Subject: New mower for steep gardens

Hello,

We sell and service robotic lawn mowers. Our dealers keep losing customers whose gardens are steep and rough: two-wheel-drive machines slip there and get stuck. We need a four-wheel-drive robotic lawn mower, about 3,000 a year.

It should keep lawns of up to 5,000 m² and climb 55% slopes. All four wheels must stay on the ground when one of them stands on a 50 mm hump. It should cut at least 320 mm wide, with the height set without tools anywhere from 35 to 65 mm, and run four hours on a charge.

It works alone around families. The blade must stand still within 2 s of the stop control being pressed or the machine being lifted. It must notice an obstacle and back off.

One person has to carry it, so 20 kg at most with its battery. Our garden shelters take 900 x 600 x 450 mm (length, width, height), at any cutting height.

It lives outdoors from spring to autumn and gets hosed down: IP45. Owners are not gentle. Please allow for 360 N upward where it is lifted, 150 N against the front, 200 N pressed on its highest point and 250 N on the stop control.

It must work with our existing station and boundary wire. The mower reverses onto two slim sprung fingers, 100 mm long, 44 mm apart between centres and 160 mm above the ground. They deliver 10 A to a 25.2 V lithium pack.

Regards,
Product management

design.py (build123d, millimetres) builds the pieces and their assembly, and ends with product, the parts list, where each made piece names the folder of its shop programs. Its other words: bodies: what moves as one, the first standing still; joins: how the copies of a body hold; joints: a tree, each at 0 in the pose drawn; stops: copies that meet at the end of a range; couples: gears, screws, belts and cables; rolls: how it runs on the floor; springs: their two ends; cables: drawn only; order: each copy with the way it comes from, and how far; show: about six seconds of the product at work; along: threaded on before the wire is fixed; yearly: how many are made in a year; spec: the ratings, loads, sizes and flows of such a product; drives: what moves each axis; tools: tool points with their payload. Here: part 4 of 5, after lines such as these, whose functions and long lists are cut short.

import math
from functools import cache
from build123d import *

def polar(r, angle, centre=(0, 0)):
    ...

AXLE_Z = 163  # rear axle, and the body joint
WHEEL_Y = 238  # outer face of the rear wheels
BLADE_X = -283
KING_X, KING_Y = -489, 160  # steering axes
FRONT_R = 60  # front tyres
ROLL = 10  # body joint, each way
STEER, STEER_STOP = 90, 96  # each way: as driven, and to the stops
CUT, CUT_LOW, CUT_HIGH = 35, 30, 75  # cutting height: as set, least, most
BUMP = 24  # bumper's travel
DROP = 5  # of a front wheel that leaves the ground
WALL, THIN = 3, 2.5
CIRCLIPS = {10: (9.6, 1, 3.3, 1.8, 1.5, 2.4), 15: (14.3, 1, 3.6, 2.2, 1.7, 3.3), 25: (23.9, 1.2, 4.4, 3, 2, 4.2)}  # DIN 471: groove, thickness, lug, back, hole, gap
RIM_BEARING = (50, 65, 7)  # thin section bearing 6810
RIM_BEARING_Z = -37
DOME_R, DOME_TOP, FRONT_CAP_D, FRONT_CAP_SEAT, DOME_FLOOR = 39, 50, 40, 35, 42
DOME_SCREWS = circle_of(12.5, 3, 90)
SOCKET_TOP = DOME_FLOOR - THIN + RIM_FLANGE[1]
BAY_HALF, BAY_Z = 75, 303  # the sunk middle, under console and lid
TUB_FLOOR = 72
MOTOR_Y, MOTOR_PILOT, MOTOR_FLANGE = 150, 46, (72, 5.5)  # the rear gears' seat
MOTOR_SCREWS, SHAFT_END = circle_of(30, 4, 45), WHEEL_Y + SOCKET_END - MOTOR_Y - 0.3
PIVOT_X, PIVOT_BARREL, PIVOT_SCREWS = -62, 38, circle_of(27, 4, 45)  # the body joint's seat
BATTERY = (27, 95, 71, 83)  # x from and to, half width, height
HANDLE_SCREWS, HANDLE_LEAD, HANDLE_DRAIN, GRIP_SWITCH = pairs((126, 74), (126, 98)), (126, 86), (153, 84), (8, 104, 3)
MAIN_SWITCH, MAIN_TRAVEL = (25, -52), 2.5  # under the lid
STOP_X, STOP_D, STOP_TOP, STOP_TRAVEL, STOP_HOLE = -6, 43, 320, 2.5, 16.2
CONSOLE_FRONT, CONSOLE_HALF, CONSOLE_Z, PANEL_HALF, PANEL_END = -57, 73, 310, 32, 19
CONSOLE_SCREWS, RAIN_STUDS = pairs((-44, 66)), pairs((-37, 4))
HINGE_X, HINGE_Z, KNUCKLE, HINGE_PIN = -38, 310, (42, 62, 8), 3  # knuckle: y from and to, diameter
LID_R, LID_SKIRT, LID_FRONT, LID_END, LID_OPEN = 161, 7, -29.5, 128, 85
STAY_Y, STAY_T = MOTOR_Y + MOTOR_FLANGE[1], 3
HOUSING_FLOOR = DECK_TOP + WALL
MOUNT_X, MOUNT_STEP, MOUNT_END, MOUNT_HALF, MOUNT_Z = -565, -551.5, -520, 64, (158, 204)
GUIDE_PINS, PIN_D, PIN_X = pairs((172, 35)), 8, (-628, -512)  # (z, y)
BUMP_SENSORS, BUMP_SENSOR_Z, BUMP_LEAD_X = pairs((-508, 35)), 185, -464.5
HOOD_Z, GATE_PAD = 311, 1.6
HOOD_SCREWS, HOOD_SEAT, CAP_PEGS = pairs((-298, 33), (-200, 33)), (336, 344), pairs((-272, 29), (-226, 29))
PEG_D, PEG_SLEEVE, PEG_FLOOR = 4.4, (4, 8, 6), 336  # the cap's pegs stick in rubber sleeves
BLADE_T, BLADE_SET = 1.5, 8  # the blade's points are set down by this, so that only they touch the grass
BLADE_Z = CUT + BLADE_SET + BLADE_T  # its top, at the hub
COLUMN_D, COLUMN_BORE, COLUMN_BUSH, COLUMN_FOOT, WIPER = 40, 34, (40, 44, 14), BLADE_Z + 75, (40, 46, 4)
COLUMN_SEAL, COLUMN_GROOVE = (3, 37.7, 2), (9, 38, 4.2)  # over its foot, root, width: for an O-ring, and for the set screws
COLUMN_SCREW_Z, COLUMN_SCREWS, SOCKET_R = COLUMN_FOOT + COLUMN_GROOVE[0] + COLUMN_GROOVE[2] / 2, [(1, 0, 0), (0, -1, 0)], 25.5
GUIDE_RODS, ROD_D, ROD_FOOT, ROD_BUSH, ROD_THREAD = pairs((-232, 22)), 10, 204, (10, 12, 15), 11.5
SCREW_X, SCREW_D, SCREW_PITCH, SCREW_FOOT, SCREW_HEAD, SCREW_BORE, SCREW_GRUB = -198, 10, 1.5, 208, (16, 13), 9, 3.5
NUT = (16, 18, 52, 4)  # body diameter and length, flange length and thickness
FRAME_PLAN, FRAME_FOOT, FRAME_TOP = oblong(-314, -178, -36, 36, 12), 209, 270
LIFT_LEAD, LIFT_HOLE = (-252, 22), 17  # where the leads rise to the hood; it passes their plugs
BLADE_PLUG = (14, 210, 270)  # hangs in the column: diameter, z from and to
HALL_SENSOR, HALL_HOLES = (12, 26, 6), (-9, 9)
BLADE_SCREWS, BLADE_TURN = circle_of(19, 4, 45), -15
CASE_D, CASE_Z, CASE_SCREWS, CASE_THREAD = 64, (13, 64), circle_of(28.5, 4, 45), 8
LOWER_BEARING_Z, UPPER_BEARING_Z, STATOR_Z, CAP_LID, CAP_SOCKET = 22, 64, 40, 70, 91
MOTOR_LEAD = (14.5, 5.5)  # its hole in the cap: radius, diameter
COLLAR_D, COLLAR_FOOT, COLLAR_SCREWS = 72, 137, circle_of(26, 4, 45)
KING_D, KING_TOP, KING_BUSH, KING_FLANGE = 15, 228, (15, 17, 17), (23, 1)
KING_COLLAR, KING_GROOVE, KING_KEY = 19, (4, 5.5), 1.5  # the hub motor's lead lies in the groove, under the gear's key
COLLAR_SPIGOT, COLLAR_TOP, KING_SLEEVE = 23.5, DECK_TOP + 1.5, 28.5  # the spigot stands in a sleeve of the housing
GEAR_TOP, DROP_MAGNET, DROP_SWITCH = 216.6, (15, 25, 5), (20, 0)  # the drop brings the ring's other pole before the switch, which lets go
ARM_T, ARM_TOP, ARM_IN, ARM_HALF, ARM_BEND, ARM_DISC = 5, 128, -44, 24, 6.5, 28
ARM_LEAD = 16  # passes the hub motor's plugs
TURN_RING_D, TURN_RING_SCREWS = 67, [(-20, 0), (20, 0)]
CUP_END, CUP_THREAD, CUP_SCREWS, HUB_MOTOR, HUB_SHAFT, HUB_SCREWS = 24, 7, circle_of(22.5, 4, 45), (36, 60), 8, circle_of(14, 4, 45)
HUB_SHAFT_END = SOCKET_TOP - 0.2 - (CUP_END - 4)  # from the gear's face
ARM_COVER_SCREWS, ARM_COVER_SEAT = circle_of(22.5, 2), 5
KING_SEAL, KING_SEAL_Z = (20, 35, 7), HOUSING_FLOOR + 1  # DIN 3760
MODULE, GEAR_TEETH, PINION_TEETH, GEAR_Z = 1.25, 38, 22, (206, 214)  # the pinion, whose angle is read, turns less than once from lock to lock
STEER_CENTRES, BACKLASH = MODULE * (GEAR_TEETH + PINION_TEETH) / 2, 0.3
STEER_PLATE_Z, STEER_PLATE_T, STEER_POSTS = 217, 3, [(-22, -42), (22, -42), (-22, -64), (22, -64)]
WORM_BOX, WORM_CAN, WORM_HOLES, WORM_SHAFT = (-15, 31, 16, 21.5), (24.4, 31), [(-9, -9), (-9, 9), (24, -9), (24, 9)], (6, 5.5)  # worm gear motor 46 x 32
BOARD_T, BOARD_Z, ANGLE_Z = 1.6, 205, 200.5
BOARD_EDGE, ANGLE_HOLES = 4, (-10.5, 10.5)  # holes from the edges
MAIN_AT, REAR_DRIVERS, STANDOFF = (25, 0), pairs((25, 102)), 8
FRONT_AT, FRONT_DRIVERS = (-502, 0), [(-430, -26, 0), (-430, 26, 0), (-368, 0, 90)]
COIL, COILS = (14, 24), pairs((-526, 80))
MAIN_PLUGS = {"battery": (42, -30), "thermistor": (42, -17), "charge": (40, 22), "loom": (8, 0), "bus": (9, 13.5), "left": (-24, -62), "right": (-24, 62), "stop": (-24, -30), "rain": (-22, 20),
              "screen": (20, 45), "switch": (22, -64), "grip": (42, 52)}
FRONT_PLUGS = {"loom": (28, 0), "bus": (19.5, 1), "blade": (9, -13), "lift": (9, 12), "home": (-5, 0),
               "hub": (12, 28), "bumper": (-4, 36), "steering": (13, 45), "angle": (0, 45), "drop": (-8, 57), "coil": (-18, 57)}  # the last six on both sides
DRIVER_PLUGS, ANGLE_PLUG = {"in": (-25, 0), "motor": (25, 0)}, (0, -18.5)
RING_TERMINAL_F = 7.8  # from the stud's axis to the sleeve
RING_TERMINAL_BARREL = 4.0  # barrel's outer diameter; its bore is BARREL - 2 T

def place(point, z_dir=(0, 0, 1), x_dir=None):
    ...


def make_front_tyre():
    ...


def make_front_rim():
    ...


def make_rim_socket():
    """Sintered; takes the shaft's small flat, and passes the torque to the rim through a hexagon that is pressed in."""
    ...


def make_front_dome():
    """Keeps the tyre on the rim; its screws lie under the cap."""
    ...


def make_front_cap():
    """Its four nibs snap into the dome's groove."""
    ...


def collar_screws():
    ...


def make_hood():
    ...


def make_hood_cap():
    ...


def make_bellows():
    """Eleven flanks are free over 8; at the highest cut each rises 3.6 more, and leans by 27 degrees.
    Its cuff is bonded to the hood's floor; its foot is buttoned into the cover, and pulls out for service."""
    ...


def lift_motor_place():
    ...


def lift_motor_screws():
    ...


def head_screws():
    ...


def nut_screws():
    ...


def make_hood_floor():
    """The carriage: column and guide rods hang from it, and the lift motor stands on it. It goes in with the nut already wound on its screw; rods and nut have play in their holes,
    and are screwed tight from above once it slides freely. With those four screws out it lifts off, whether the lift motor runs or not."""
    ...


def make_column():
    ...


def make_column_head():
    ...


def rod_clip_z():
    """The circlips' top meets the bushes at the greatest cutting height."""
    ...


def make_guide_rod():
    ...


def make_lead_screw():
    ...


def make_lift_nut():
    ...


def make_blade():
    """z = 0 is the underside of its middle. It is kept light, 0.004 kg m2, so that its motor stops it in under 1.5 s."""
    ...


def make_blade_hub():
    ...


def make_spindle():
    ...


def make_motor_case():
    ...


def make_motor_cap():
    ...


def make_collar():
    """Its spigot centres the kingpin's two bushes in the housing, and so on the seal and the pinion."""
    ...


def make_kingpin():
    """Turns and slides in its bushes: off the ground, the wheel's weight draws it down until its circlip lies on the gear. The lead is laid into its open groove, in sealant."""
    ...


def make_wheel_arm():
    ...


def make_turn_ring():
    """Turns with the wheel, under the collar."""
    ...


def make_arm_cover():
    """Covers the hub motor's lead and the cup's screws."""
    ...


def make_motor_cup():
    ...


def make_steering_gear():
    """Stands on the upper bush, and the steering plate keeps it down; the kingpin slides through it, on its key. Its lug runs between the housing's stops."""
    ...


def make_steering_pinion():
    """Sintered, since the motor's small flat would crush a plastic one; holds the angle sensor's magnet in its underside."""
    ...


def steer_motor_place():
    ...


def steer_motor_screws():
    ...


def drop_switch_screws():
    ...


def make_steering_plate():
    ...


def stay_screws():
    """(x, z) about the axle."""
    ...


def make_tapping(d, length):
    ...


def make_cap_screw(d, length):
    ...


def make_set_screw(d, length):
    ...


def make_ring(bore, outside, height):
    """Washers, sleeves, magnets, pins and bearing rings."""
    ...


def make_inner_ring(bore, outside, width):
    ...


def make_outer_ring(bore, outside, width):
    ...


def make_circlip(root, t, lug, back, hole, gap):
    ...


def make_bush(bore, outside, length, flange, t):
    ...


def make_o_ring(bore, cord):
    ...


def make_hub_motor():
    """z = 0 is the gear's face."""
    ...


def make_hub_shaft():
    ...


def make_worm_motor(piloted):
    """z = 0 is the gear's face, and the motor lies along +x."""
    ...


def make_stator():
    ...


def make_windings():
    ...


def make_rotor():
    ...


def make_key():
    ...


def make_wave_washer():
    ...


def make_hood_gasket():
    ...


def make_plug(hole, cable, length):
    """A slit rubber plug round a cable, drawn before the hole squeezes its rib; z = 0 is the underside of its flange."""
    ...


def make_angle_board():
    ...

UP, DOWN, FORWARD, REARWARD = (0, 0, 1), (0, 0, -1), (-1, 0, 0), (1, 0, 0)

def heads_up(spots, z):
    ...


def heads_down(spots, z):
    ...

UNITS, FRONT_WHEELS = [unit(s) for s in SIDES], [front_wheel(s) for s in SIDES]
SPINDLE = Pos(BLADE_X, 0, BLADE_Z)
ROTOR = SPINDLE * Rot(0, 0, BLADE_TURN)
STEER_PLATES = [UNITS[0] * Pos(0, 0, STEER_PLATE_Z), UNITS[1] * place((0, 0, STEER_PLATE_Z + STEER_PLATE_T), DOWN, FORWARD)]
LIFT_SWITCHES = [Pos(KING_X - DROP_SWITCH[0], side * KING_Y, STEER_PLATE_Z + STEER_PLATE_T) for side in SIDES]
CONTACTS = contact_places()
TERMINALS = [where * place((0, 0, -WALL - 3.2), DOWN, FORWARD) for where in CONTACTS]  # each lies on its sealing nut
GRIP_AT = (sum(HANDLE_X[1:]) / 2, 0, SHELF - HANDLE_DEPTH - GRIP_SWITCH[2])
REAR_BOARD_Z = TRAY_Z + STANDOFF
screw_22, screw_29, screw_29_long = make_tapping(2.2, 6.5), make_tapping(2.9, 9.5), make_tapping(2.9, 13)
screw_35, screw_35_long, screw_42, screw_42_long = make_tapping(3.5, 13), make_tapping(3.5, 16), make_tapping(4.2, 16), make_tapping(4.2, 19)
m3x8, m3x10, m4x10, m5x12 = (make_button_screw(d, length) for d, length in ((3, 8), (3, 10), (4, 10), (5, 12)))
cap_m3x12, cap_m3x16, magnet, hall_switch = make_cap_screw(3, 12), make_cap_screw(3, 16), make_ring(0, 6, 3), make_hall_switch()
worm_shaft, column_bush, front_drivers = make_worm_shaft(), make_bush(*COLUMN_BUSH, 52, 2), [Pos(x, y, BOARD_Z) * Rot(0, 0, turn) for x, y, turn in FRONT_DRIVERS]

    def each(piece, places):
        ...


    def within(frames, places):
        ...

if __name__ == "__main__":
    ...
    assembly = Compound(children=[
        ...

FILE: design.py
        Pos(SCREW_X, 0, FRAME_TOP) * make_lift_nut(),  # Lift nut-1
        *each(screw_29_long, heads_up(nut_screws(), FRAME_TOP + NUT[3])),  # Nut screw
        Location() * make_bellows(),  # Bellows-1
        Location() * make_hood_floor(),  # Hood floor-1
        Location() * make_hood_gasket(),  # Hood gasket-1
        *each(make_ring(*PEG_SLEEVE), heads_up(CAP_PEGS, PEG_FLOOR)),  # Peg sleeve
        Location() * make_hood(),  # Hood-1
        *each(make_tapping(3.5, 19), heads_up(HOOD_SCREWS, HOOD_SEAT[1])),  # Hood screw
        Location() * make_hood_cap(),  # Hood cap-1
        *each(make_guide_rod(), heads_up(GUIDE_RODS, ROD_FOOT)),  # Guide rod
        *each(make_circlip(*CIRCLIPS[10]), heads_up(GUIDE_RODS, rod_clip_z())),  # Rod circlip
        *each(m5x12, heads_up(GUIDE_RODS, HOOD_Z + WALL)),  # Rod screw
        lift_motor_place() * make_worm_motor(False),  # Lift motor-1
        lift_motor_place() * worm_shaft,  # Lift shaft-1
        *each(m3x8, heads_down(lift_motor_screws(), HOOD_Z)),  # Lift motor screw
        Pos(SCREW_X, 0, HOOD_Z - 1.6) * make_ring(6.4, 12, 1.6),  # Thrust washer-1
        Pos(SCREW_X, 0, HOOD_Z - 1.6) * make_lead_screw(),  # Lead screw-1
        place((SCREW_X - 7.5, 0, HOOD_Z - 1.6 - SCREW_GRUB), FORWARD) * make_set_screw(4, 5),  # Lead set screw-1
        Pos(BLADE_X, 0, COLUMN_FOOT) * make_column(),  # Column-1
        Pos(BLADE_X, 0, HOOD_Z) * make_column_head(),  # Column head-1
        *each(m4x10, heads_up(head_screws(), HOOD_Z + WALL)),  # Head screw
        SPINDLE * make_motor_cap(),  # Motor cap-1
        *each(make_set_screw(4, 6), [place((BLADE_X, 0, COLUMN_SCREW_Z), way) * Pos(0, 0, COLUMN_GROOVE[1] / 2 + 6) for way in COLUMN_SCREWS]),  # Column screw
        Pos(BLADE_X, 0, COLUMN_FOOT + COLUMN_SEAL[0] + COLUMN_SEAL[2] / 2) * make_o_ring(37.5, 1.5),  # Column O-ring-1
        SPINDLE * Pos(MOTOR_LEAD[0], 0, CASE_Z[1] - 2) * make_ring(4.6, MOTOR_LEAD[1] + 0.2, 13),  # Motor grommet-1
        Pos(BLADE_X, 0, BLADE_PLUG[1]) * make_ring(0, BLADE_PLUG[0], BLADE_PLUG[2] - BLADE_PLUG[1]),  # Blade plug-1
        Pos(BLADE_X, 0, BLADE_PLUG[2] - 25) * make_ring(BLADE_PLUG[0] - 0.5, COLUMN_BORE + 2, 20),  # Plug sleeve-1
        SPINDLE * make_motor_case(),  # Motor case-1
        *each(cap_m3x12, within([SPINDLE], heads_up(CASE_SCREWS, CAP_LID))),  # Case screw
        SPINDLE * Pos(0, 0, STATOR_Z) * make_stator(),  # Blade stator-1
        SPINDLE * Pos(0, 0, STATOR_Z) * make_windings(),  # Blade windings-1
        SPINDLE * Pos(0, 0, STATOR_Z) * make_rotor(),  # Blade rotor-1
        ROTOR * make_spindle(),  # Spindle-1
        SPINDLE * Pos(0, 0, LOWER_BEARING_Z) * make_inner_ring(12, 28, 8),  # Lower bearing inner-1
        SPINDLE * Pos(0, 0, LOWER_BEARING_Z) * make_outer_ring(12, 28, 8),  # Lower bearing outer-1
        SPINDLE * Pos(0, 0, UPPER_BEARING_Z) * make_inner_ring(8, 22, 7),  # Upper bearing inner-1
        SPINDLE * Pos(0, 0, UPPER_BEARING_Z) * make_outer_ring(8, 22, 7),  # Upper bearing outer-1
        SPINDLE * Pos(0, 0, UPPER_BEARING_Z + 7) * make_wave_washer(),  # Wave washer-1
        ROTOR * make_key(),  # Hub key-1
        ROTOR * make_blade_hub(),  # Blade hub-1
        SPINDLE * Pos(0, 0, -BLADE_T - 1.2) * make_ring(5.3, 15, 1.2),  # Hub washer-1
        SPINDLE * place((0, 0, -BLADE_T - 1.2), DOWN) * m5x12,  # Hub screw-1
        ROTOR * Pos(0, 0, -BLADE_T) * make_blade(),  # Blade-1
        *each(m5x12, within([ROTOR], heads_down(BLADE_SCREWS, -BLADE_T))),  # Blade screw
        *each(make_collar(), UNITS),  # Collar
        *each(screw_42_long, heads_up(collar_screws(), HOUSING_FLOOR)),  # Collar screw
        *each(make_bush(*KING_BUSH, *KING_FLANGE), within(UNITS, [place((0, 0, COLLAR_FOOT), DOWN), Pos(0, 0, COLLAR_TOP)])),  # King bush

        *each(make_kingpin(), within(UNITS, [Rot(0, 0, -90)])),  # Kingpin
        *each(make_steering_gear(), UNITS),  # Steering gear
        *each(make_circlip(*CIRCLIPS[15]), within(UNITS, [Pos(0, 0, GEAR_TOP + DROP)])),  # King circlip
        *each(make_ring(*DROP_MAGNET), within(UNITS, [Pos(0, 0, GEAR_TOP + DROP + CIRCLIPS[15][1])])),  # Lift magnet
        *each(make_steering_plate(), STEER_PLATES),  # Steering plate
        *each(hall_switch, LIFT_SWITCHES),  # Lift switch
        *each(m3x10, within(LIFT_SWITCHES, [Pos(0, u, HALL_SENSOR[2]) for u in HALL_HOLES])),  # Lift switch screw
        *each(screw_35, within(UNITS, heads_up(STEER_POSTS, STEER_PLATE_Z + STEER_PLATE_T))),  # Plate screw
        *each(make_worm_motor(True), within(UNITS, [steer_motor_place()])),  # Steering motor
        *each(worm_shaft, within(UNITS, [steer_motor_place()])),  # Steering shaft
        *each(m3x8, within(UNITS, heads_down(steer_motor_screws(), STEER_PLATE_Z))),  # Steering motor screw
        *each(make_steering_pinion(), within(UNITS, [Pos(0, -STEER_CENTRES, 0)])),  # Steering pinion
        *each(make_ring(0, 6, 2.5), within(UNITS, [Pos(0, -STEER_CENTRES, GEAR_Z[0] - 1.2)])),  # Angle magnet
        *each(make_angle_board(), within(UNITS, [Pos(0, -STEER_CENTRES, ANGLE_Z)])),  # Angle board
        *each(screw_22, within(UNITS, heads_up([(u, -STEER_CENTRES) for u in ANGLE_HOLES], ANGLE_Z + BOARD_T))),  # Angle screw
        *each(make_wheel_arm(), UNITS),  # Wheel arm
        *each(make_turn_ring(), UNITS),  # Turn ring
        *each(screw_29_long, within(UNITS, heads_down(TURN_RING_SCREWS, ARM_TOP - ARM_T))),  # Turn ring screw
        *each(make_plug(ARM_LEAD, 8, ARM_T), within(FRONT_WHEELS, [place((0, 0, ARM_IN - ARM_T), DOWN)])),  # Arm grommet
        *each(make_arm_cover(), within(UNITS, [place((0, ARM_IN - ARM_T, FRONT_R), (0, -1, 0), REARWARD)])),  # Arm cover
        *each(cap_m3x16, within(FRONT_WHEELS, heads_down(ARM_COVER_SCREWS, ARM_IN - ARM_T - ARM_COVER_SEAT))),  # Arm cover screw
        *each(make_cap_screw(3, 10), within(FRONT_WHEELS, heads_down(CUP_SCREWS, ARM_IN - ARM_T))),  # Cup screw
        *each(make_motor_cup(), FRONT_WHEELS),  # Motor cup
        *each(make_hub_motor(), within(FRONT_WHEELS, [Pos(0, 0, CUP_END - 4)])),  # Hub motor
        *each(make_hub_shaft(), within(FRONT_WHEELS, [Pos(0, 0, CUP_END - 4)])),  # Hub shaft
        *each(m3x8, within(FRONT_WHEELS, heads_up(HUB_SCREWS, CUP_END))),  # Hub motor screw
        *each(make_inner_ring(*RIM_BEARING), within(FRONT_WHEELS, [Pos(0, 0, RIM_BEARING_Z)])),  # Rim bearing inner
        *each(make_outer_ring(*RIM_BEARING), within(FRONT_WHEELS, [Pos(0, 0, RIM_BEARING_Z)])),  # Rim bearing outer
        *each(make_front_rim(), FRONT_WHEELS),  # Front rim
        *each(make_rim_socket(), FRONT_WHEELS),  # Rim socket
        *each(make_ring(4.3, 12, 1), within(FRONT_WHEELS, [Pos(0, 0, SOCKET_TOP)])),  # Rim washer
        *each(m4x10, within(FRONT_WHEELS, [Pos(0, 0, SOCKET_TOP + 1)])),  # Rim screw
        *each(make_front_tyre(), FRONT_WHEELS),  # Front tyre
        *each(make_front_dome(), FRONT_WHEELS),  # Front dome
        *each(screw_29, within(FRONT_WHEELS, heads_up(DOME_SCREWS, DOME_FLOOR))),  # Dome screw
        *each(make_front_cap(), FRONT_WHEELS),  # Front cap
    ])


# ======== The product
def made(name, material, finish, **more):
    return {name: {"folder": name.lower().replace(" ", "_"), "material": material, "finish": finish, **more}}


def bought(spec, *names, **more):
    return {name: {"bought": spec, **more} for name in names}


def female(d, pitch, spots, z0, z1):
    return [{"male": False, "d": d, "pitch": pitch, "from": [x, y, z0], "to": [x, y, z1]} for x, y in spots]


def n(name, *counts):
    """Copies of a piece: n(name) the first, n(name, 4) the first four, n(name, 5, 8) the fifth to the eighth."""
    first, last = (1, *counts, 1)[:2] if len(counts) < 2 else counts
    return [f"{name}-{k}" for k in range(first, last + 1)]


def of_side(k, *names):
    """The copies on side k (1 left, 2 right) of pieces given by name, or as (name, copies a side)."""
    counted = [name if isinstance(name, tuple) else (name, 1) for name in names]
    return [copy for name, count in counted for copy in n(name, (k - 1) * count + 1, k * count)]


def one(*names):
    return [f"{name}-1" for name in names]


def put(copies, way=None, travel=40):
    return {"put": copies, "from": list(way), "travel": travel} if way else {"put": copies}


def group(name, way, travel, *steps):
    return [{"group": name, "steps": [s for step in steps for s in (step if isinstance(step, list) else [step])]}, put([f"@{name}"], way, travel)]


HANDS = [(1, "left", -1), (2, "right", 1)]
GLOSS, GREY, RUBBER, STEEL, ALUMINIUM = "#101114 gloss plastic", "#4b4c50 plastic", "#39393c rubber", "stainless steel", "aluminium"
WHEEL_DRIVE = "brushless planetary gear motor 42 mm, 24 V 60 W, 150:1, 34 rpm, 15 N m peak, Hall sensors, flanged hexagon output with shaft seal"
HUB_DRIVE = "brushless planetary gear motor 36 mm, 24 V 20 W, 51:1, 95 rpm, 1.5 N m, Hall sensors, IP65"
STEER_DRIVE = "worm gear motor 24 V 30 rpm, 0.9 N m, 46 x 32, shaft 6 mm, pilot 10 mm, with a slip clutch set to 1.8 N m"  # a blow on the tyre slips it, and the angle board still reads true
LIFT_DRIVE = "worm gear motor 24 V 80 rpm, 0.4 N m, 46 x 32, shaft 6 mm, encoder"
BLADE_DRIVE = "frameless brushless motor 50 x 14, bore 26, 24 V 110 W (210 W peak), 0.42 N m at 2500 rpm, Hall sensors"
STOP_SWITCH = "sealed push switch 16 mm, normally closed, opens at 1.5 of its 3 mm, 24 V 2 A, IP67"
POWER_SWITCH = "sealed push switch 16 mm, latching, flush button, 36 V 3 A, IP67"
TERMINAL = "crimp ring terminal M4, blue, 1.5-2.5 mm2"
HALL_SWITCH = "Hall switch, unipolar, potted, 5 V 5 mA, on at 4 mT and off at 3 mT"  # at rest its magnet holds it on, so a broken lead reads as a bump or a lift

# All screws are stainless, and those in metal take thread locker, but for the contacts' studs; the face between motor case and motor cap takes liquid gasket;
# the plastic bushes are pressed in, and the rims' bearings are bonded with epoxy
pieces = {}
for entry in [
    made("Rear tub", "PC-ABS", "#1b1c1f plastic"), made("Rear cover", "ASA", GLOSS), made("Console", "ASA", "#2b2c30 plastic"), made("Display lid", "ASA", "#26272b plastic"),
    made("Trim strip", "ABS", "chrome"), made("Stop button", "PC", "#e0202c plastic"), made("Left fender", "PP", GREY), made("Right fender", "PP", GREY), made("Handle", "PA6-GF30", GREY),
    made("Fender stay", "stainless steel 304", STEEL, threads=female(3, 0.5, stay_screws(), 0, STAY_T)), made("Battery strap", "aluminium 5052-H32", ALUMINIUM), made("Board tray", "aluminium 5052-H32", ALUMINIUM),
    made("Charge contact", "stainless steel 304", STEEL),
    made("Wheel disc", "PP-GF30", GREY), made("Wheel ring", "PP", GREY), made("Wheel plate", "PP-GF30", GREY), made("Wheel socket", "stainless steel 303", STEEL), made("Hub cap", "PP", "#26272b plastic"),
    made("Rear tyre", "rubber NR", RUBBER), made("Front tyre", "rubber NR", RUBBER), made("Front rim", "PA6-GF30", GREY), made("Rim socket", "sintered stainless steel", STEEL),
    made("Front dome", "PP", "#3d3e42 plastic"), made("Front cap", "PP", "#3d3e42 plastic"),
    made("Pivot housing", "aluminium 6061-T6", ALUMINIUM), made("Pivot tube", "stainless steel 304", STEEL), made("Pivot cap", "PA6-GF30", GREY),
    made("Deck", "PP-GF30", GREY), made("Left strip", "PP", GREY), made("Right strip", "PP", GREY), made("Comb", "PP", "#2b2c30 plastic"), made("Apron", "PP", GREY),
    made("Front housing", "ASA", GLOSS), made("Front cover", "ASA", GLOSS), made("Badge", "ABS", "chrome"), made("Bumper", "PP", GREY), made("Bumper mount", "PP-GF30", GREY), made("Bumper pin", "stainless steel 303", STEEL),
    made("Hood", "ASA", GLOSS), made("Hood cap", "ASA", GLOSS), made("Hood floor", "PA6-GF30", "black plastic"), made("Bellows", "rubber EPDM", RUBBER, flexible=True), made("Guide frame", "PA6-GF30", "black plastic"),
    made("Column", "aluminium 6061-T6", ALUMINIUM), made("Column head", "aluminium 6061-T6", ALUMINIUM), made("Guide rod", "stainless steel 303", STEEL),
    made("Lead screw", "stainless steel 303", STEEL, threads=[{"male": True, "d": SCREW_D, "pitch": SCREW_PITCH, "from": [0, 0, SCREW_FOOT - HOOD_Z + 1.6], "to": [0, 0, -SCREW_HEAD[1] - 8]}]),
    made("Lift nut", "acetal (POM)", "white plastic", threads=female(SCREW_D, SCREW_PITCH, [(0, 0)], NUT[3], NUT[3] - NUT[1])),
    made("Motor case", "aluminium 6061-T6", ALUMINIUM), made("Motor cap", "aluminium 6061-T6", ALUMINIUM), made("Spindle", "stainless steel 303", STEEL), made("Blade hub", "aluminium 6061-T6", ALUMINIUM),
    made("Blade", "stainless steel 420", STEEL),
    made("Collar", "PA6-GF30", GREY), made("Kingpin", "stainless steel 304", STEEL), made("Wheel arm", "stainless steel 304", "#3d3e42 paint"), made("Turn ring", "PP", GREY), made("Arm cover", "PP", "#3d3e42 plastic"),
    made("Motor cup", "aluminium 6061-T6", ALUMINIUM), made("Steering gear", "acetal (POM)", "white plastic"), made("Steering pinion", "sintered stainless steel", STEEL),
    made("Steering plate", "aluminium 5052-H32", ALUMINIUM, threads=female(3, 0.5, drop_switch_screws(), 0, STEER_PLATE_T)),
    made("Main board", "FR4", "green"), made("Front board", "FR4", "green"), made("Driver board", "FR4", "green"), made("Wheel driver", "FR4", "green"), made("Hub driver", "FR4", "green"), made("Angle board", "FR4", "green"),
    made("Stop spring", "stainless steel 304", STEEL), made("Bumper spring", "stainless steel 304", STEEL),
    bought(WHEEL_DRIVE, "Wheel gear", material="steel and aluminium", finish="steel", grams=560), bought(WHEEL_DRIVE, "Wheel motor", material="steel and copper", finish="black paint", grams=380),
    bought(WHEEL_DRIVE, "Wheel shaft", material="stainless steel", finish=STEEL, grams=115, threads=female(6, 1, [(0, 0)], SHAFT_END, SHAFT_END - 18)),
    bought(HUB_DRIVE, "Hub motor", material="steel and copper", finish="steel", grams=290, threads=female(3, 0.5, HUB_SCREWS, 0, -6)),
    bought(HUB_DRIVE, "Hub shaft", material="steel C45", finish="steel", grams=9, threads=female(4, 0.7, [(0, 0)], HUB_SHAFT_END, HUB_SHAFT_END - 11)),
    bought(STEER_DRIVE, "Steering motor", material="zinc and steel", finish="zinc steel", grams=160, threads=female(3, 0.5, WORM_HOLES, 0, -7)), bought(STEER_DRIVE, "Steering shaft", material="steel C45", finish="steel", grams=4),
    bought(LIFT_DRIVE, "Lift motor", material="zinc and steel", finish="zinc steel", grams=165, threads=female(3, 0.5, WORM_HOLES, 0, -7)), bought(LIFT_DRIVE, "Lift shaft", material="steel C45", finish="steel", grams=4),
    bought(BLADE_DRIVE, "Blade stator", material="laminated silicon steel", finish="steel", grams=69), bought(BLADE_DRIVE, "Blade windings", material="copper, potted", finish="copper", grams=45),
    bought(BLADE_DRIVE, "Blade rotor", material="steel ring with neodymium magnets", finish="nickel", grams=49),
    bought("lithium-ion battery pack 7S4P 25.2 V 13.8 Ah 348 Wh, 30 A, with protection board, thermistor and XT60 lead", "Battery", material="cells in a plastic case", finish="#24509a plastic", grams=1870),
    bought("touch screen module 3.5 inch, 5 V 0.5 W, sealed, with adhesive gasket", "Touch screen", material="glass", finish="black glass", grams=55),
    bought(STOP_SWITCH, "Stop switch", material="pbt", finish="black plastic", grams=9, threads=[{"male": True, "d": 16, "pitch": 1, "from": [0, 0, 0], "to": [0, 0, -12]}]),
    bought(STOP_SWITCH, "Stop plunger", material="pbt", finish="red plastic", grams=1),
    bought(POWER_SWITCH, "Main switch", material="pbt", finish="black plastic", grams=9, threads=[{"male": True, "d": 16, "pitch": 1, "from": [0, 0, 0], "to": [0, 0, -15]}]),
    bought(POWER_SWITCH, "Main button", material="pbt", finish="dark grey plastic", grams=1),
    bought("panel nut M16x1", "Switch nut", material="brass", finish="nickel", grams=3, threads=female(16, 1, [(0, 0)], 0, 3)),
    bought(HALL_SWITCH, "Hall switch", material="pbt", finish="black plastic", grams=3), bought(HALL_SWITCH + ", sensing at its side", "Lift switch", material="pbt", finish="black plastic", grams=3),
    bought("sealed ribbon switch 104 x 8 x 3, normally open, closes at 5 N, 24 V 0.1 A, self-adhesive", "Grip switch", material="pvc", finish="black plastic", grams=5),
    bought("in-line plug and socket, round, 14 x 60, keyed, 3 poles of 15 A and 5 for signals", "Blade plug", material="pa6", finish="black plastic", grams=16),
    bought(TERMINAL, "Terminal", material="copper, tinned", finish="tin", grams=0.74), bought(TERMINAL, "Terminal sleeve", material="pvc", finish="blue plastic", grams=0.09),
    bought("open-cell sponge sleeve 14 x 36, cut to 20", "Plug sleeve", material="foam", finish="black rubber"),
    bought("spring lock washer M4, DIN 127 B, 4.1 x 7.6 x 0.9", "Terminal washer", material="stainless spring steel 301", finish=STEEL),
    bought("wave spring washer for bearing 608, 21.6 x 17.8 x 0.3, 30 N", "Wave washer", material="spring steel", finish="blackened steel", flexible=True),
    bought("ferrite ring magnet 25 x 15 x 5, magnetised through its thickness", "Lift magnet", material="ferrite", finish="black", grams=8),
    bought("neodymium disc magnet 6 x 2.5, diametrically magnetised, for angle sensors", "Angle magnet", material="neodymium", finish="nickel", grams=0.5),
    bought("ferrite pick-up coil 14 x 24, 100 mH", "Wire coil", material="copper on ferrite", finish="copper", grams=16),
    *[bought(f"EPDM sponge strip 3 x 3, self-adhesive, joined to a ring of {length}", name, material="foam", finish="black rubber") for name, length in (("Rear gasket", 940), ("Front gasket", 1530), ("Hood gasket", 580))],
    bought("EPDM sponge pad 100 x 26 x 3, self-adhesive", "Strap pad", material="foam", finish="black rubber"),
    bought("self-adhesive vent membrane 12 mm, IP67", "Vent", material="polyester fleece with an adhesive rim", finish="white plastic"),
    # The bellows breathes through the mesh vent, which the box round the body joint's tube shields from jets
    bought("self-adhesive vent 12 mm, water-repellent mesh of 40 um, 45 rayl", "Mesh vent", material="polyester mesh with an adhesive rim", finish="white plastic"),
    *[bought(spec, name, material="rubber EPDM", finish="black rubber") for spec, name in (
        ("slit sealing grommet for a 19 hole and an 8 cable", "Tube plug"), ("slit sealing grommet for a 20 hole and an 8 cable", "Loom plug"), ("slit sealing grommet for a 10 hole and a 2.5 cable", "Lead plug"),
        ("sleeve grommet 4.6 x 5.7 x 13", "Motor grommet"), ("slit grommet for a 16 hole, bore 8", "Arm grommet"), ("rubber sealing washer 16 x 20 x 1", "Switch gasket"), ("rubber hose 4 x 8, cut to 6", "Peg sleeve"))],
    bought("rotary shaft seal 20 x 35 x 7, type A", "King seal", material="rubber NBR", finish="black rubber"), bought("wiper ring 40 x 46 x 4", "Wiper", material="rubber NBR", finish="black rubber"),
    bought("grooved pin ISO 8745 3 x 32", "Hinge pin", material="stainless steel 304", finish=STEEL),
    *[bought(f"self-sealing screw for plastics {d} x {length}, with an O-ring under its pan head", *names, material="stainless steel 304", finish=STEEL, threads=[{"male": True, "d": d, "pitch": -pitch, "from": [0, 0, 0], "to": [0, 0, -length]}])
      for d, pitch, length, *names in ((2.9, 1.1, 9.5, "Console screw"), (3.5, 1.3, 13, "Front cover screw"), (3.5, 1.3, 16, "Rear cover screw"), (3.5, 1.3, 19, "Hood screw"), (4.2, 1.4, 16, "Deck screw"), (4.2, 1.4, 19, "Mount screw", "Collar screw"))],
    *[bought(f"self-sealing nut M{d}, with a rubber insert", name, material="stainless steel 304", finish=STEEL, threads=female(d, pitch, [(0, 0)], 0, 0.8 * d)) for name, d, pitch in (("Electrode nut", 3, 0.5), ("Contact nut", 4, 0.7))],
    bought("flanged plain bush 25 x 28 x 21.5, flange 35, plastic", "Pivot bush", material="filled pa6 with solid lubricant", finish="dark grey plastic", grams=5),
    bought("flanged plain bush 40 x 44 x 14, flange 52, plastic", "Column bush", material="filled pa6 with solid lubricant", finish="dark grey plastic", grams=7),
    bought("flanged plain bush 15 x 17 x 17, flange 23, plastic", "King bush", material="filled pa6 with solid lubricant", finish="dark grey plastic", grams=1.5),
    bought("flanged plain bush 10 x 12 x 15, flange 18, plastic", "Rod bush", material="filled pa6 with solid lubricant", finish="dark grey plastic", grams=1),
    bought("thin section ball bearing 6810-2RS, 50 x 65 x 7", "Rim bearing inner", "Rim bearing outer", material="bearing steel 100Cr6", finish="steel", grams=26),
    *[bought(f"deep groove ball bearing {size}", f"{name} bearing inner", f"{name} bearing outer", material="bearing steel 100Cr6", finish="steel")
      for name, size in (("Lower", "6001-2RS C3, 12 x 28 x 8"), ("Upper", "608-2RS C3, 8 x 22 x 7"))],
    *[bought(f"shaft circlip DIN 471 {size}", name, material="stainless spring steel 301", finish=STEEL, flexible=True) for name, size in (("Pivot circlip", "25 x 1.2"), ("King circlip", "15 x 1"), ("Rod circlip", "10 x 1"))],
    *[bought(f"large washer ISO 7093 M{d}", name, material="stainless steel 304", finish=STEEL) for name, d in (("Hub washer", 5), ("Rim washer", 4))],
    bought("penny washer M6, 30 x 1.5", "Wheel washer", material="stainless steel 304", finish=STEEL),
    bought("parallel key DIN 6885 A 4 x 4 x 10", "Hub key", material="steel C45", finish="steel"),
    bought("ORING 43x2", "Gear O-ring"), bought("FOOT 12x4", "Roll buffer"), bought("MAGNET 6x3", "Switch magnet"), bought("NYLON M6", "Thrust washer"),
    bought("DIN6799 6", "Bumper clip", flexible=True), bought("STANDOFF M3x8", "Standoff"), bought("ORING 35x2", "Barrel O-ring"), bought("ORING 25x1.8", "Tube O-ring"), bought("ORING 37.5x1.5", "Column O-ring"),
    *[bought(spec, *names, finish=STEEL) for spec, *names in (
        ("TAPPING 2.2x6.5", "Angle screw"), ("TAPPING 2.9x9.5", "Front board screw", "Dome screw"), ("TAPPING 2.9x13", "Switch screw", "Nut screw", "Turn ring screw"),
        ("TAPPING 3.5x13", "Tray screw", "Strip screw", "Comb screw", "Plate screw"), ("TAPPING 3.5x16", "Ring screw"),
        ("TAPPING 4.2x13", "Frame screw"), ("TAPPING 4.2x16", "Strap screw", "Handle screw", "Apron screw"), ("TAPPING 4.2x19", "Pivot screw", "Saddle screw"), ("TAPPING 4.2x25", "Gear screw"),
        ("ISO7380 M3x8", "Rear board screw", "Fender screw", "Lift motor screw", "Hub motor screw", "Steering motor screw"), ("ISO7380 M3x10", "Lift switch screw"), ("ISO4026 M4x6", "Column screw"),
        ("STUD M4x16", "Contact stud"), ("ISO4032 M4", "Terminal nut"), ("ISO7380 M4x10", "Head screw", "Rim screw"), ("ISO7380 M5x12", "Rod screw", "Hub screw", "Blade screw"), ("ISO7380 M6x16", "Wheel screw"),
        ("ISO4762 M3x10", "Cup screw"), ("ISO4762 M3x12", "Case screw"), ("ISO4762 M3x16", "Rain electrode", "Arm cover screw"), ("ISO4026 M4x5", "Lead set screw"))],
]:
    pieces.update(entry)

bodies = {
    "rear body": one("Rear tub"),
    "front body": one("Deck", "Left strip", "Right strip", "Comb", "Front housing", "Front gasket", "Front cover", "Badge", "Bumper mount", "Front board", "Guide frame", "Lift nut", "Pivot tube", "Pivot cap", "Driver board",
                      "Tube plug", "Loom plug", "Wiper", "Mesh vent")
    + [c for entry in (("Pivot circlip", 2), ("Saddle screw", 4), ("Roll buffer", 2), ("Strip screw", 6), ("Comb screw", 4), ("Deck screw", 4), ("Front cover screw", 8), ("Mount screw", 4), ("Hall switch", 3),
                       ("Switch screw", 6), ("Wire coil", 2), ("Hub driver", 2), ("Front board screw", 16), ("Frame screw", 4), ("Column bush", 2), ("Rod bush", 2), ("Nut screw", 2), ("Collar", 2), ("Collar screw", 8),
                       ("King bush", 4), ("Steering plate", 2), ("Plate screw", 8), ("Steering motor", 2), ("Steering motor screw", 8), ("Angle board", 2), ("Angle screw", 4), ("Bumper spring", 2),
                       ("Lead plug", 2), ("King seal", 2), ("Lift switch", 2), ("Lift switch screw", 4)) for c in n(*entry)],
    "carriage": one("Hood floor", "Hood", "Hood gasket", "Hood cap", "Lift motor", "Thrust washer", "Column", "Column O-ring", "Column head", "Motor cap", "Motor grommet", "Motor case", "Blade stator", "Blade windings", "Lower bearing outer", "Upper bearing outer",
                    "Wave washer", "Blade plug", "Plug sleeve", "Bellows")
    + [c for entry in (("Hood screw", 4), ("Peg sleeve", 4), ("Guide rod", 2), ("Rod circlip", 2), ("Rod screw", 2), ("Lift motor screw", 4), ("Head screw", 4), ("Column screw", 2), ("Case screw", 4), ("Switch magnet", 3, 3)) for c in n(*entry)],
    "lead screw": one("Lead screw", "Lift shaft", "Lead set screw"),
    "blade": one("Blade", "Blade hub", "Hub key", "Hub washer", "Hub screw", "Spindle", "Blade rotor", "Lower bearing inner", "Upper bearing inner") + n("Blade screw", 4),
    "bumper": one("Bumper", "Apron") + n("Apron screw", 4) + n("Bumper pin", 2) + n("Bumper clip", 2) + n("Switch magnet", 2),
    "lid": one("Display lid"),
    "stop button": one("Stop button", "Stop plunger"),
    "main button": one("Main button"),
}
joints = [
    {"name": "body joint", "type": "hinge", "on": "rear body", "moves": "front body", "at": [PIVOT_X, 0, AXLE_Z], "axis": [1, 0, 0], "range": [-ROLL, ROLL], "holds_by": "load", "lifted": True},
    {"name": "cutting height", "type": "slide", "on": "front body", "moves": "carriage", "at": [BLADE_X, 0, HOOD_Z], "axis": [0, 0, 1], "range": [CUT_LOW - CUT, CUT_HIGH - CUT]},
    {"name": "lead screw", "type": "hinge", "on": "carriage", "moves": "lead screw", "at": [SCREW_X, 0, HOOD_Z], "axis": [0, 0, 1]},
    {"name": "blade", "type": "hinge", "on": "carriage", "moves": "blade", "at": [BLADE_X, 0, BLADE_Z + LOWER_BEARING_Z], "axis": [0, 0, -1]},
    {"name": "bumper", "type": "slide", "on": "front body", "moves": "bumper", "at": [MOUNT_X, 0, GUIDE_PINS[0][0]], "axis": [1, 0, 0], "range": [0, BUMP]},  # struck at a corner, it also swings 5 degrees in its slots
    {"name": "lid", "type": "hinge", "on": "rear body", "moves": "lid", "at": [HINGE_X, 0, HINGE_Z], "axis": [0, -1, 0], "range": [0, LID_OPEN], "holds_by": "hand"},
    {"name": "stop button", "type": "slide", "on": "rear body", "moves": "stop button", "at": [STOP_X, 0, BAY_Z], "axis": [0, 0, -1], "range": [0, STOP_TRAVEL]},
    {"name": "main switch", "type": "slide", "on": "rear body", "moves": "main button", "at": [*MAIN_SWITCH, BAY_Z], "axis": [0, 0, -1], "range": [0, MAIN_TRAVEL], "after": {"lid": 70}, "holds_by": one("Main switch", "Main button")},
]
couples = [{"follows": "lead screw", "drive": "cutting height", "ratio": 360 / SCREW_PITCH, "between": ["Lead screw-1", "Lift nut-1"]}]
drives = [
    {"joint": "cutting height", "by": one("Lift motor", "Lift shaft"), "rated": 250, "peak": 500, "speed": 2},
    {"joint": "blade", "by": one("Blade stator", "Blade rotor"), "rated": 0.42, "peak": 0.8, "speed": 15000},
]
joins = [[f"{a}-1", f"{b}-1", how] for a, b, how in (
    ("Rear gasket", "Rear tub", "glue"), ("Touch screen", "Rear cover", "glue"), ("Stop button", "Stop plunger", "glue"), ("Front gasket", "Front cover", "glue"), ("Badge", "Front cover", "glue"),
    ("Pivot tube", "Pivot cap", "clamp"), ("Hood gasket", "Hood floor", "glue"), ("Column head", "Column", "press"), ("Blade stator", "Motor case", "glue"), ("Blade rotor", "Spindle", "glue"),
    ("Lower bearing outer", "Motor case", "press"), ("Lower bearing inner", "Spindle", "press"), ("Upper bearing inner", "Spindle", "press"),
    ("Bellows", "Hood floor", "glue"), ("Column bush", "Front housing", "press"), ("Grip switch", "Handle", "glue"), ("Plug sleeve", "Blade plug", "press"), ("Plug sleeve", "Column", "press"), ("Strap pad", "Battery strap", "glue"), ("Vent", "Rear tub", "glue"),
    ("Tube plug", "Pivot tube", "press"), ("Loom plug", "Front housing", "press"), ("Wiper", "Front housing", "press"), ("Motor grommet", "Motor cap", "press"))]
joins += [["Column bush-2", "Guide frame-1", "press"], ["Lead plug-3", "Rear tub-1", "press"], ["Switch magnet-3", "Hood floor-1", "glue"]] + [[c, "Board tray-1", "press"] for c in n("Standoff", 12)]
joins += [["Mesh vent-1", "Front housing-1", "glue"]] + [[c, other, "press"] for c in n("Peg sleeve", 4) for other in one("Hood", "Hood cap")]
for k, hand, side in HANDS:
    axle, king = [0, side * WHEEL_Y, AXLE_Z], [KING_X, side * KING_Y]
    bodies[f"{hand} rear wheel"] = of_side(k, "Wheel shaft", "Wheel disc", "Wheel socket", "Rear tyre", "Wheel ring", "Wheel plate", ("Ring screw", 8), "Wheel washer", "Wheel screw", "Hub cap")
    bodies[f"{hand} steering"] = of_side(k, "Steering gear")
    bodies[f"{hand} fork"] = of_side(k, "Kingpin", "King circlip", "Lift magnet", "Wheel arm", "Turn ring", ("Turn ring screw", 2), "Arm grommet", "Arm cover", ("Arm cover screw", 2), ("Cup screw", 4),
                                     "Motor cup", "Hub motor", ("Hub motor screw", 4), "Rim bearing inner")
    bodies[f"{hand} pinion"] = of_side(k, "Steering pinion", "Steering shaft", "Angle magnet")
    bodies[f"{hand} front wheel"] = of_side(k, "Hub shaft", "Rim bearing outer", "Front rim", "Rim socket", "Rim washer", "Rim screw", "Front tyre", "Front dome", ("Dome screw", 3), "Front cap")
    joints += [
        {"name": f"{hand} rear wheel", "type": "hinge", "on": "rear body", "moves": f"{hand} rear wheel", "at": [0, side * MOTOR_Y, AXLE_Z], "axis": [0, -1, 0]},
        {"name": f"{hand} steering", "type": "hinge", "on": "front body", "moves": f"{hand} steering", "at": [*king, KING_SEAL_Z], "axis": [0, 0, 1], "range": [-STEER, STEER]},
        {"name": f"{hand} wheel drop", "type": "slide", "on": f"{hand} steering", "moves": f"{hand} fork", "at": [*king, GEAR_Z[0]], "axis": [0, 0, 1], "range": [-DROP, 0], "holds_by": "load", "lifted": True},
        {"name": f"{hand} pinion", "type": "hinge", "on": "front body", "moves": f"{hand} pinion", "at": [KING_X, side * (KING_Y - STEER_CENTRES), STEER_PLATE_Z], "axis": [0, 0, 1]},
        {"name": f"{hand} front wheel", "type": "hinge", "on": f"{hand} fork", "moves": f"{hand} front wheel", "at": [*king, FRONT_R], "axis": [0, -1, 0]},
    ]
    couples.append({"follows": f"{hand} pinion", "drive": f"{hand} steering", "ratio": -GEAR_TEETH / PINION_TEETH, "between": of_side(k, "Steering pinion", "Steering gear")})
    drives += [
        {"joint": f"{hand} rear wheel", "by": of_side(k, "Wheel motor", "Wheel shaft"), "rated": 9, "peak": 15, "speed": 204},
        {"joint": f"{hand} steering", "by": of_side(k, "Steering motor", "Steering shaft"), "rated": 1.45, "peak": 2.6, "speed": 104},
        {"joint": f"{hand} front wheel", "by": of_side(k, "Hub motor", "Hub shaft"), "rated": 1.5, "peak": 3, "speed": 570},
    ]
    joins += [[*of_side(k, a, b), how] for a, b, how in (
        ("Wheel socket", "Wheel disc", "press"), ("Hub cap", "Wheel washer", "snap"), ("Rear tyre", "Wheel disc", "press"), ("Kingpin", "Wheel arm", "weld"), ("Steering pinion", "Steering shaft", "glue"),
        ("Angle magnet", "Steering pinion", "glue"), ("Rim bearing inner", "Motor cup", "press"), ("Rim bearing outer", "Front rim", "glue"), ("Front cap", "Front dome", "snap"), ("Switch magnet", "Bumper pin", "glue"),
        ("King circlip", "Kingpin", "snap"), ("Rod circlip", "Guide rod", "snap"), ("Bumper clip", "Bumper pin", "snap"), ("Lift magnet", "Kingpin", "glue"), ("Rim socket", "Front rim", "press"),
        ("Contact stud", "Charge contact", "press"), ("Arm grommet", "Wheel arm", "press"))]
    joins += [[f"{a}-{k}", f"{b}-1", how] for a, b, how in (
        ("Trim strip", "Rear cover", "glue"), ("Hinge pin", "Console", "press"), ("Pivot bush", "Pivot housing", "press"), ("Roll buffer", "Pivot cap", "glue"), ("Bumper pin", "Bumper", "press"),
        ("Wire coil", "Front housing", "glue"), ("Rod bush", "Guide frame", "press"), ("Pivot circlip", "Pivot tube", "snap"), ("Lead plug", "Front housing", "press"), ("King seal", "Front housing", "press"))]
    joins += [[c, f"Collar-{k}", "press"] for c in of_side(k, ("King bush", 2))]


def rear_side_steps(k, hand, side):
    out = (0, side, 0)
    return [*group(f"{hand} gear motor", out, 140, put(of_side(k, "Wheel gear", "Wheel motor", "Wheel shaft")), put(of_side(k, "Gear O-ring"), (0, -side, 0), 130)),
            put(of_side(k, "Fender stay"), out, 70), put(of_side(k, ("Gear screw", 4)), out)]


def rear_wheel_steps(k, hand, side):
    out, back = (0, side, 0), (0, -side, 0)
    return [put(one(f"{hand.title()} fender"), (0.5, 0, 0.85)), put(of_side(k, ("Fender screw", 4)), back, 12),
            *group(f"{hand} rear wheel", out, 90, put(of_side(k, "Wheel disc")), put(of_side(k, "Wheel socket"), back), put(of_side(k, "Rear tyre"), out, 80), put(of_side(k, "Wheel ring"), out),
                   put(of_side(k, "Wheel plate"), back, 60), put(of_side(k, ("Ring screw", 8)), back, 70)),
            *[put(of_side(k, name), out) for name in ("Wheel washer", "Wheel screw", "Hub cap")]]


def steering_steps(k, hand, side):
    out, back = (0, side, 0), (0, -side, 0)
    low, high = of_side(k, ("King bush", 2))
    hub = group(f"{hand} hub", out, 100, put(of_side(k, "Motor cup")), put(of_side(k, "Hub motor", "Hub shaft"), back, 90), put(of_side(k, ("Hub motor screw", 4)), out), put(of_side(k, "Rim bearing inner", "Rim bearing outer"), out, 80),
                group(f"{hand} rim", out, 90, put(of_side(k, "Front rim")), put(of_side(k, "Rim socket"), out)),
                *[put(of_side(k, name), out, 90) for name in ("Rim washer", "Rim screw", "Front tyre", "Front dome", ("Dome screw", 3), "Front cap")])
    return [*group(f"{hand} collar", DOWN, 80, put(of_side(k, "Collar")), put([low], DOWN), put([high], UP)), put(of_side(k, ("Collar screw", 4)), UP, 70),
            put(of_side(k, "Angle board"), UP, 70), put(of_side(k, ("Angle screw", 2)), UP, 70),
            *group(f"{hand} wheel unit", DOWN, 160, put(of_side(k, "Wheel arm")), put(of_side(k, "Kingpin"), UP), put(of_side(k, "Turn ring"), UP, 110), put(of_side(k, ("Turn ring screw", 2)), DOWN),
                   hub, *[put(of_side(k, name), back) for name in (("Cup screw", 4), "Arm grommet", "Arm cover", ("Arm cover screw", 2))]),
            put(of_side(k, "Steering gear"), UP, 70), put(of_side(k, "King circlip"), UP), put(of_side(k, "Lift magnet"), UP),
            *group(f"{hand} steering drive", UP, 70, put(of_side(k, "Steering plate")), put(of_side(k, "Steering motor", "Steering shaft"), UP), put(of_side(k, ("Steering motor screw", 4)), DOWN),
                   put(of_side(k, "Steering pinion"), DOWN), put(of_side(k, "Angle magnet"), DOWN), put(of_side(k, "Lift switch"), UP), put(of_side(k, ("Lift switch screw", 2)), UP)),
            put(of_side(k, ("Plate screw", 4)), UP)]


def contact_steps(k):
    out = tuple(round(v, 4) for v in Plane(CONTACTS[k - 1]).z_dir)
    back = tuple(-v for v in out)
    return [*group(f"contact {k}", out, 40, put(of_side(k, "Charge contact")), put(of_side(k, "Contact stud"), out, 20)),
            *[put(of_side(k, *names), back, 20) for names in (["Contact nut"], ["Terminal", "Terminal sleeve"], ["Terminal washer"], ["Terminal nut"])]]


def from_above(*lists):
    return [put(copies, UP, 130) for copies in lists]


def from_below(*lists):
    return [put(copies, DOWN, 130) for copies in lists]


# Both bodies are built and joined while open, and wired as they go: each lead is threaded plug first, and its slit grommet follows.
# The leads for lift and blade motor are plugged into their boards and left standing out of the guide frame; cover and carriage go on over them, and they meet their motors under the hood.
front_steps = [
    put(one("Deck")), *from_above(one("Front housing"), n("Deck screw", 4), n("Column bush"), n("Wire coil", 2) + n("King seal", 2) + one("Mesh vent")),
    *from_below(one("Bumper mount", "Wiper")), *from_above(n("Mount screw", 4)),
    *from_below(n("Hall switch", 2), n("Switch screw", 4)), *from_above(n("Lead plug", 2), one("Front board", "Driver board") + n("Hub driver", 2), n("Front board screw", 16)),
    *[step for hand in HANDS for step in steering_steps(*hand)],
    *group("guide", UP, 90, put(one("Guide frame")), *from_above(n("Column bush", 2, 2) + n("Rod bush", 2) + n("Hall switch", 3, 3), n("Switch screw", 5, 6), n("Guide rod", 2)), *from_below(n("Rod circlip", 2))),
    *from_above(n("Frame screw", 4)),
]

carriage_steps = [
    *group("hood floor", UP, 220, put(one("Hood floor")), put(one("Hood gasket"), UP), put(one("Lift motor", "Lift shaft"), UP), *from_below(n("Lift motor screw", 4), one("Thrust washer"), one("Lead screw"), n("Switch magnet", 3, 3)),
           put(one("Lead set screw"), FORWARD, 10), *from_below(one("Lift nut")), group("column", DOWN, 40, put(one("Column")), put(one("Column head"), UP)), *from_above(n("Head screw", 4)), put(one("Bellows"), DOWN, 220)),
    *from_above(n("Rod screw", 2) + n("Nut screw", 2)), *from_below(one("Column O-ring")),
    *group("blade motor", DOWN, 100, put(one("Motor case")), *from_above(one("Lower bearing inner", "Lower bearing outer"), one("Blade stator", "Blade windings")),
           group("rotor", UP, 90, put(one("Spindle")), *from_above(one("Blade rotor"), one("Upper bearing inner", "Upper bearing outer"))),
           {"put": one("Hub key"), "path": [[*polar(2.7, BLADE_TURN), 0], [0, 0, -30]]}, *from_above(one("Wave washer"), one("Motor cap"), n("Case screw", 4) + one("Motor grommet")), *from_below(one("Blade hub"), one("Hub washer"), one("Hub screw"))),
    *[put(n("Column screw", k, k), way, 15) for k, way in enumerate(COLUMN_SCREWS, 1)],
    *group("blade plug", UP, 130, put(one("Blade plug")), put(one("Plug sleeve"), UP)), *from_above(one("Hood"), n("Hood screw", 4) + n("Peg sleeve", 4), one("Hood cap")),
]
order = [
    put(one("Rear tub")), *[step for hand in HANDS for step in rear_side_steps(*hand)], *contact_steps(1), *contact_steps(2),
    *group("handle", DOWN, 130, put(one("Handle")), put(one("Grip switch"), DOWN)), *from_below(n("Handle screw", 4)), *from_above(n("Lead plug", 3, 3) + one("Vent"), one("Battery")),
    *group("strap", UP, 130, put(one("Battery strap")), put(one("Strap pad"), DOWN, 60)), *from_above(n("Strap screw", 2)),
    *group("body joint", FORWARD, 70, put(one("Pivot housing")), put(n("Pivot bush"), FORWARD), put(one("Tube O-ring", "Barrel O-ring"), REARWARD, 50), put(n("Pivot bush", 2, 2), REARWARD),
           put(one("Pivot tube"), FORWARD, 80), put(n("Pivot circlip"), FORWARD, 80), put(n("Pivot circlip", 2, 2), REARWARD)),
    put(n("Pivot screw", 4), FORWARD), put(one("Tube plug"), REARWARD, 15),
    *group("front body", UP, 330, *front_steps), *from_above(one("Loom plug")), {"group": "pivot cap", "steps": [put(one("Pivot cap")), put(n("Roll buffer", 2), DOWN)]},
    {"put": ["@pivot cap"], "path": [[0, 0, -13], [-20, 0, 0], [0, 0, -90]]}, *from_below(n("Saddle screw", 4)),
    *group("tray", UP, 70, put(one("Board tray")), put(n("Standoff", 12), DOWN), *from_above(one("Main board") + n("Wheel driver", 2), n("Rear board screw", 12))), *from_above(n("Tray screw", 4), one("Rear gasket")),
    *group("front cover", UP, 110, put(one("Front cover")), put(one("Front gasket"), DOWN), put(one("Badge"), UP)), *from_below(n("Front cover screw", 8)), *carriage_steps,
    *group("bumper", FORWARD, 130, put(one("Bumper")), put(one("Apron"), REARWARD, 70), put(n("Apron screw", 4), REARWARD, 30), *[put(n(name, 2), REARWARD, 130) for name in ("Bumper pin", "Bumper spring", "Switch magnet")]),
    put(n("Bumper clip", 2), DOWN, 90), *from_below(one("Comb", "Left strip", "Right strip"), n("Comb screw", 4) + n("Strip screw", 6)),
    *group("rear cover", UP, 130, put(one("Rear cover")), *from_above(n("Trim strip", 2) + one("Touch screen") + n("Switch gasket", 2, 2), one("Main switch", "Main button")),
           group("console", UP, 60, put(one("Console")), put(one("Display lid"), UP), *[put(of_side(k, "Hinge pin"), (0, side, 0)) for k, _, side in HANDS]),
           *from_below(n("Console screw", 2)), *from_above(n("Rain electrode", 2) + one("Switch gasket"), one("Stop switch", "Stop plunger"), one("Stop spring"), one("Stop button")), *from_below(n("Electrode nut", 2) + n("Switch nut", 2))),
    *from_below(n("Rear cover screw", 4)),
    *[step for hand in HANDS for step in rear_wheel_steps(*hand)], *from_below(one("Blade"), n("Blade screw", 4)),
]


def lead(d, *way):
    """A cable through corners (x, y, z), bent round at each; a body's name holds for the corners that follow it."""
    corners = []
    for entry in way:
        if isinstance(entry, str):
            body = entry
        else:
            corners.append((body, Vector(entry)))
    legs = [(b - a).normalized() for (_, a), (_, b) in zip(corners, corners[1:])]
    stations = [(*corners[0], legs[0])]
    for (body, apex), come, go in zip(corners[1:], legs, legs[1:]):
        half, r = math.radians(come.get_angle(go)) / 2, 3.2 * d
        if half < 0.1:
            stations.append((body, apex, (come + go).normalized()))
        else:
            run, inward = r * math.tan(half), (go - come).normalized() * r * (1 / math.cos(half) - 1)
            stations += [(body, apex - come * run, come), (body, apex + inward, (come + go).normalized()), (body, apex + go * run, go)]
    stations.append((*corners[-1], legs[-1]))
    return {"d": d, "finish": "black rubber", "through": [[body, [round(v, 2) for v in point], [round(v, 3) for v in way]] for body, point, way in stations]}


RISER_Y = LIFT_LEAD[1] + 4


def plug(board, spot, z, rise_to, turn=0):
    """The two corners of a cable that comes down into a socket."""
    x, y, _ = Vector(*board) + Vector(*spot).rotate(Axis.Z, turn)
    return [(x, y, rise_to), (x, y, z + BOARD_T)]


def main_plug(name, rise_to):
    return plug(MAIN_AT, MAIN_PLUGS[name], REAR_BOARD_Z, rise_to)


def front_plug(name, rise_to, side=1):
    return plug(FRONT_AT, (FRONT_PLUGS[name][0], side * FRONT_PLUGS[name][1]), BOARD_Z, rise_to)


def front_driver(k, name, rise_to):
    return plug(FRONT_DRIVERS[k][:2], DRIVER_PLUGS[name], BOARD_Z, rise_to, FRONT_DRIVERS[k][2])


def service_loop(z, x):
    """Lies on the housing's floor and pays out as the carriage rises; then up through the frame and the hood's floor."""
    return [(-300, 63, z), (-207, 63, z), (-207, 30.5, z), (x, 30.5, z), (x, RISER_Y, 235), "carriage", (x, RISER_Y, HOOD_Z)]


def pack_lead(d, name, off):
    """From the battery's top, behind the tray, to a socket or one pole of it."""
    x, y, _ = main_plug(name, 0)[0]
    return lead(d, "rear body", (90, y + off - 22, TUB_FLOOR + WALL + BATTERY[3]), (90, y + off - 22, 254), (x, y + off, 254), (x, y + off, REAR_BOARD_Z + BOARD_T))


def grip_lead():
    """Along the grip, in at a drain, through the handle's arm and up into the tub."""
    x, _, z = GRIP_AT
    z, (u, v) = z + GRIP_SWITCH[2] / 2, HANDLE_DRAIN
    return lead(2.5, "rear body", (x, GRIP_SWITCH[1] / 2, z), (x, v - 14, z), (u + 5, v - 3, z - 1), (u - 6.5, HANDLE_LEAD[1], z + 9.5), (*HANDLE_LEAD, z + 9.5), (*HANDLE_LEAD, 236), *main_plug("grip", 236))


def side_leads(k, hand, side):
    driver, king = REAR_DRIVERS[k - 1], lambda y, z: (KING_X, side * (KING_Y + y), z)
    (sensor_x, sensor_y), sensor_z = BUMP_SENSORS[k - 1], BUMP_SENSOR_Z - HALL_SENSOR[2] / 2
    can_end, can_z = -STEER_CENTRES - WORM_BOX[1] - WORM_CAN[1], STEER_PLATE_Z + STEER_PLATE_T + 12.6
    lug, lug_on = [(TERMINALS[k - 1] * Pos(RING_TERMINAL_F + more, 0, RING_TERMINAL_BARREL / 2)).position for more in (4, 72)]
    switch, groove_y = LIFT_SWITCHES[k - 1].position + Vector(0, 0, HALL_SENSOR[2] / 2), KING_GROOVE[1] - KING_D / 2 - 1.9
    return [
        lead(5, "rear body", *main_plug(hand, 246)[::-1], *plug(driver, DRIVER_PLUGS["in"], REAR_BOARD_Z, 246)),
        lead(5, "rear body", *[(x, side * y, AXLE_Z + 10) for x, y in ((0, MOTOR_Y - 122), (0, 9), (55, 9), (90, 90))], (90, side * 90, 246), *plug(driver, DRIVER_PLUGS["motor"], REAR_BOARD_Z, 246)),  # leaves the motor's end face
        lead(3, "rear body", lug, lug_on, *plug(MAIN_AT, (MAIN_PLUGS["charge"][0], MAIN_PLUGS["charge"][1] + 2 * side), REAR_BOARD_Z, lug_on.Z)),
        lead(2, "rear body", (*RAIN_STUDS[k - 1], CONSOLE_Z - 16), (*RAIN_STUDS[k - 1], 270), *plug(MAIN_AT, (MAIN_PLUGS["rain"][0], MAIN_PLUGS["rain"][1] + 1.2 * side), REAR_BOARD_Z, 240)),
        lead(4, "front body", *front_plug("hub", 228, side)[::-1], *front_driver(k - 1, "in", 228)),
        lead(3.5, f"{hand} fork", king(CUP_END - 4 - HUB_MOTOR[1], FRONT_R), king(-56.5, FRONT_R), king(-52.5, ARM_TOP + 2.2), king(groove_y, ARM_TOP + 2.2), king(groove_y, KING_TOP), "front body", king(groove_y, 240),
             (-465, side * 145, 240), (-465, side * 70, 240), *front_driver(k - 1, "motor", 240)),
        lead(2.5, "front body", switch - Vector(0, side * HALL_SENSOR[1] / 2), switch - Vector(0, side * 22), switch - Vector(1, side * 34, -5), *front_plug("drop", switch.Z + 5, side)),
        lead(3, "front body", king(can_end, can_z), *front_plug("steering", can_z, side)),
        lead(2.5, "front body", king(ANGLE_PLUG[1] - STEER_CENTRES, ANGLE_Z + BOARD_T + 2), king(-75, ANGLE_Z + BOARD_T + 2), (-504, side * 60, 218), *front_plug("angle", 220, side)),
        lead(2.5, "front body", (*COILS[k - 1], HOUSING_FLOOR + COIL[1]), (*COILS[k - 1], 231), *front_plug("coil", 231, side)),
        lead(2.5, "front body", (sensor_x + HALL_SENSOR[0] / 2, sensor_y, sensor_z), (BUMP_LEAD_X, sensor_y, sensor_z), (BUMP_LEAD_X, sensor_y, 224), *front_plug("bumper", 224, side)),
    ]
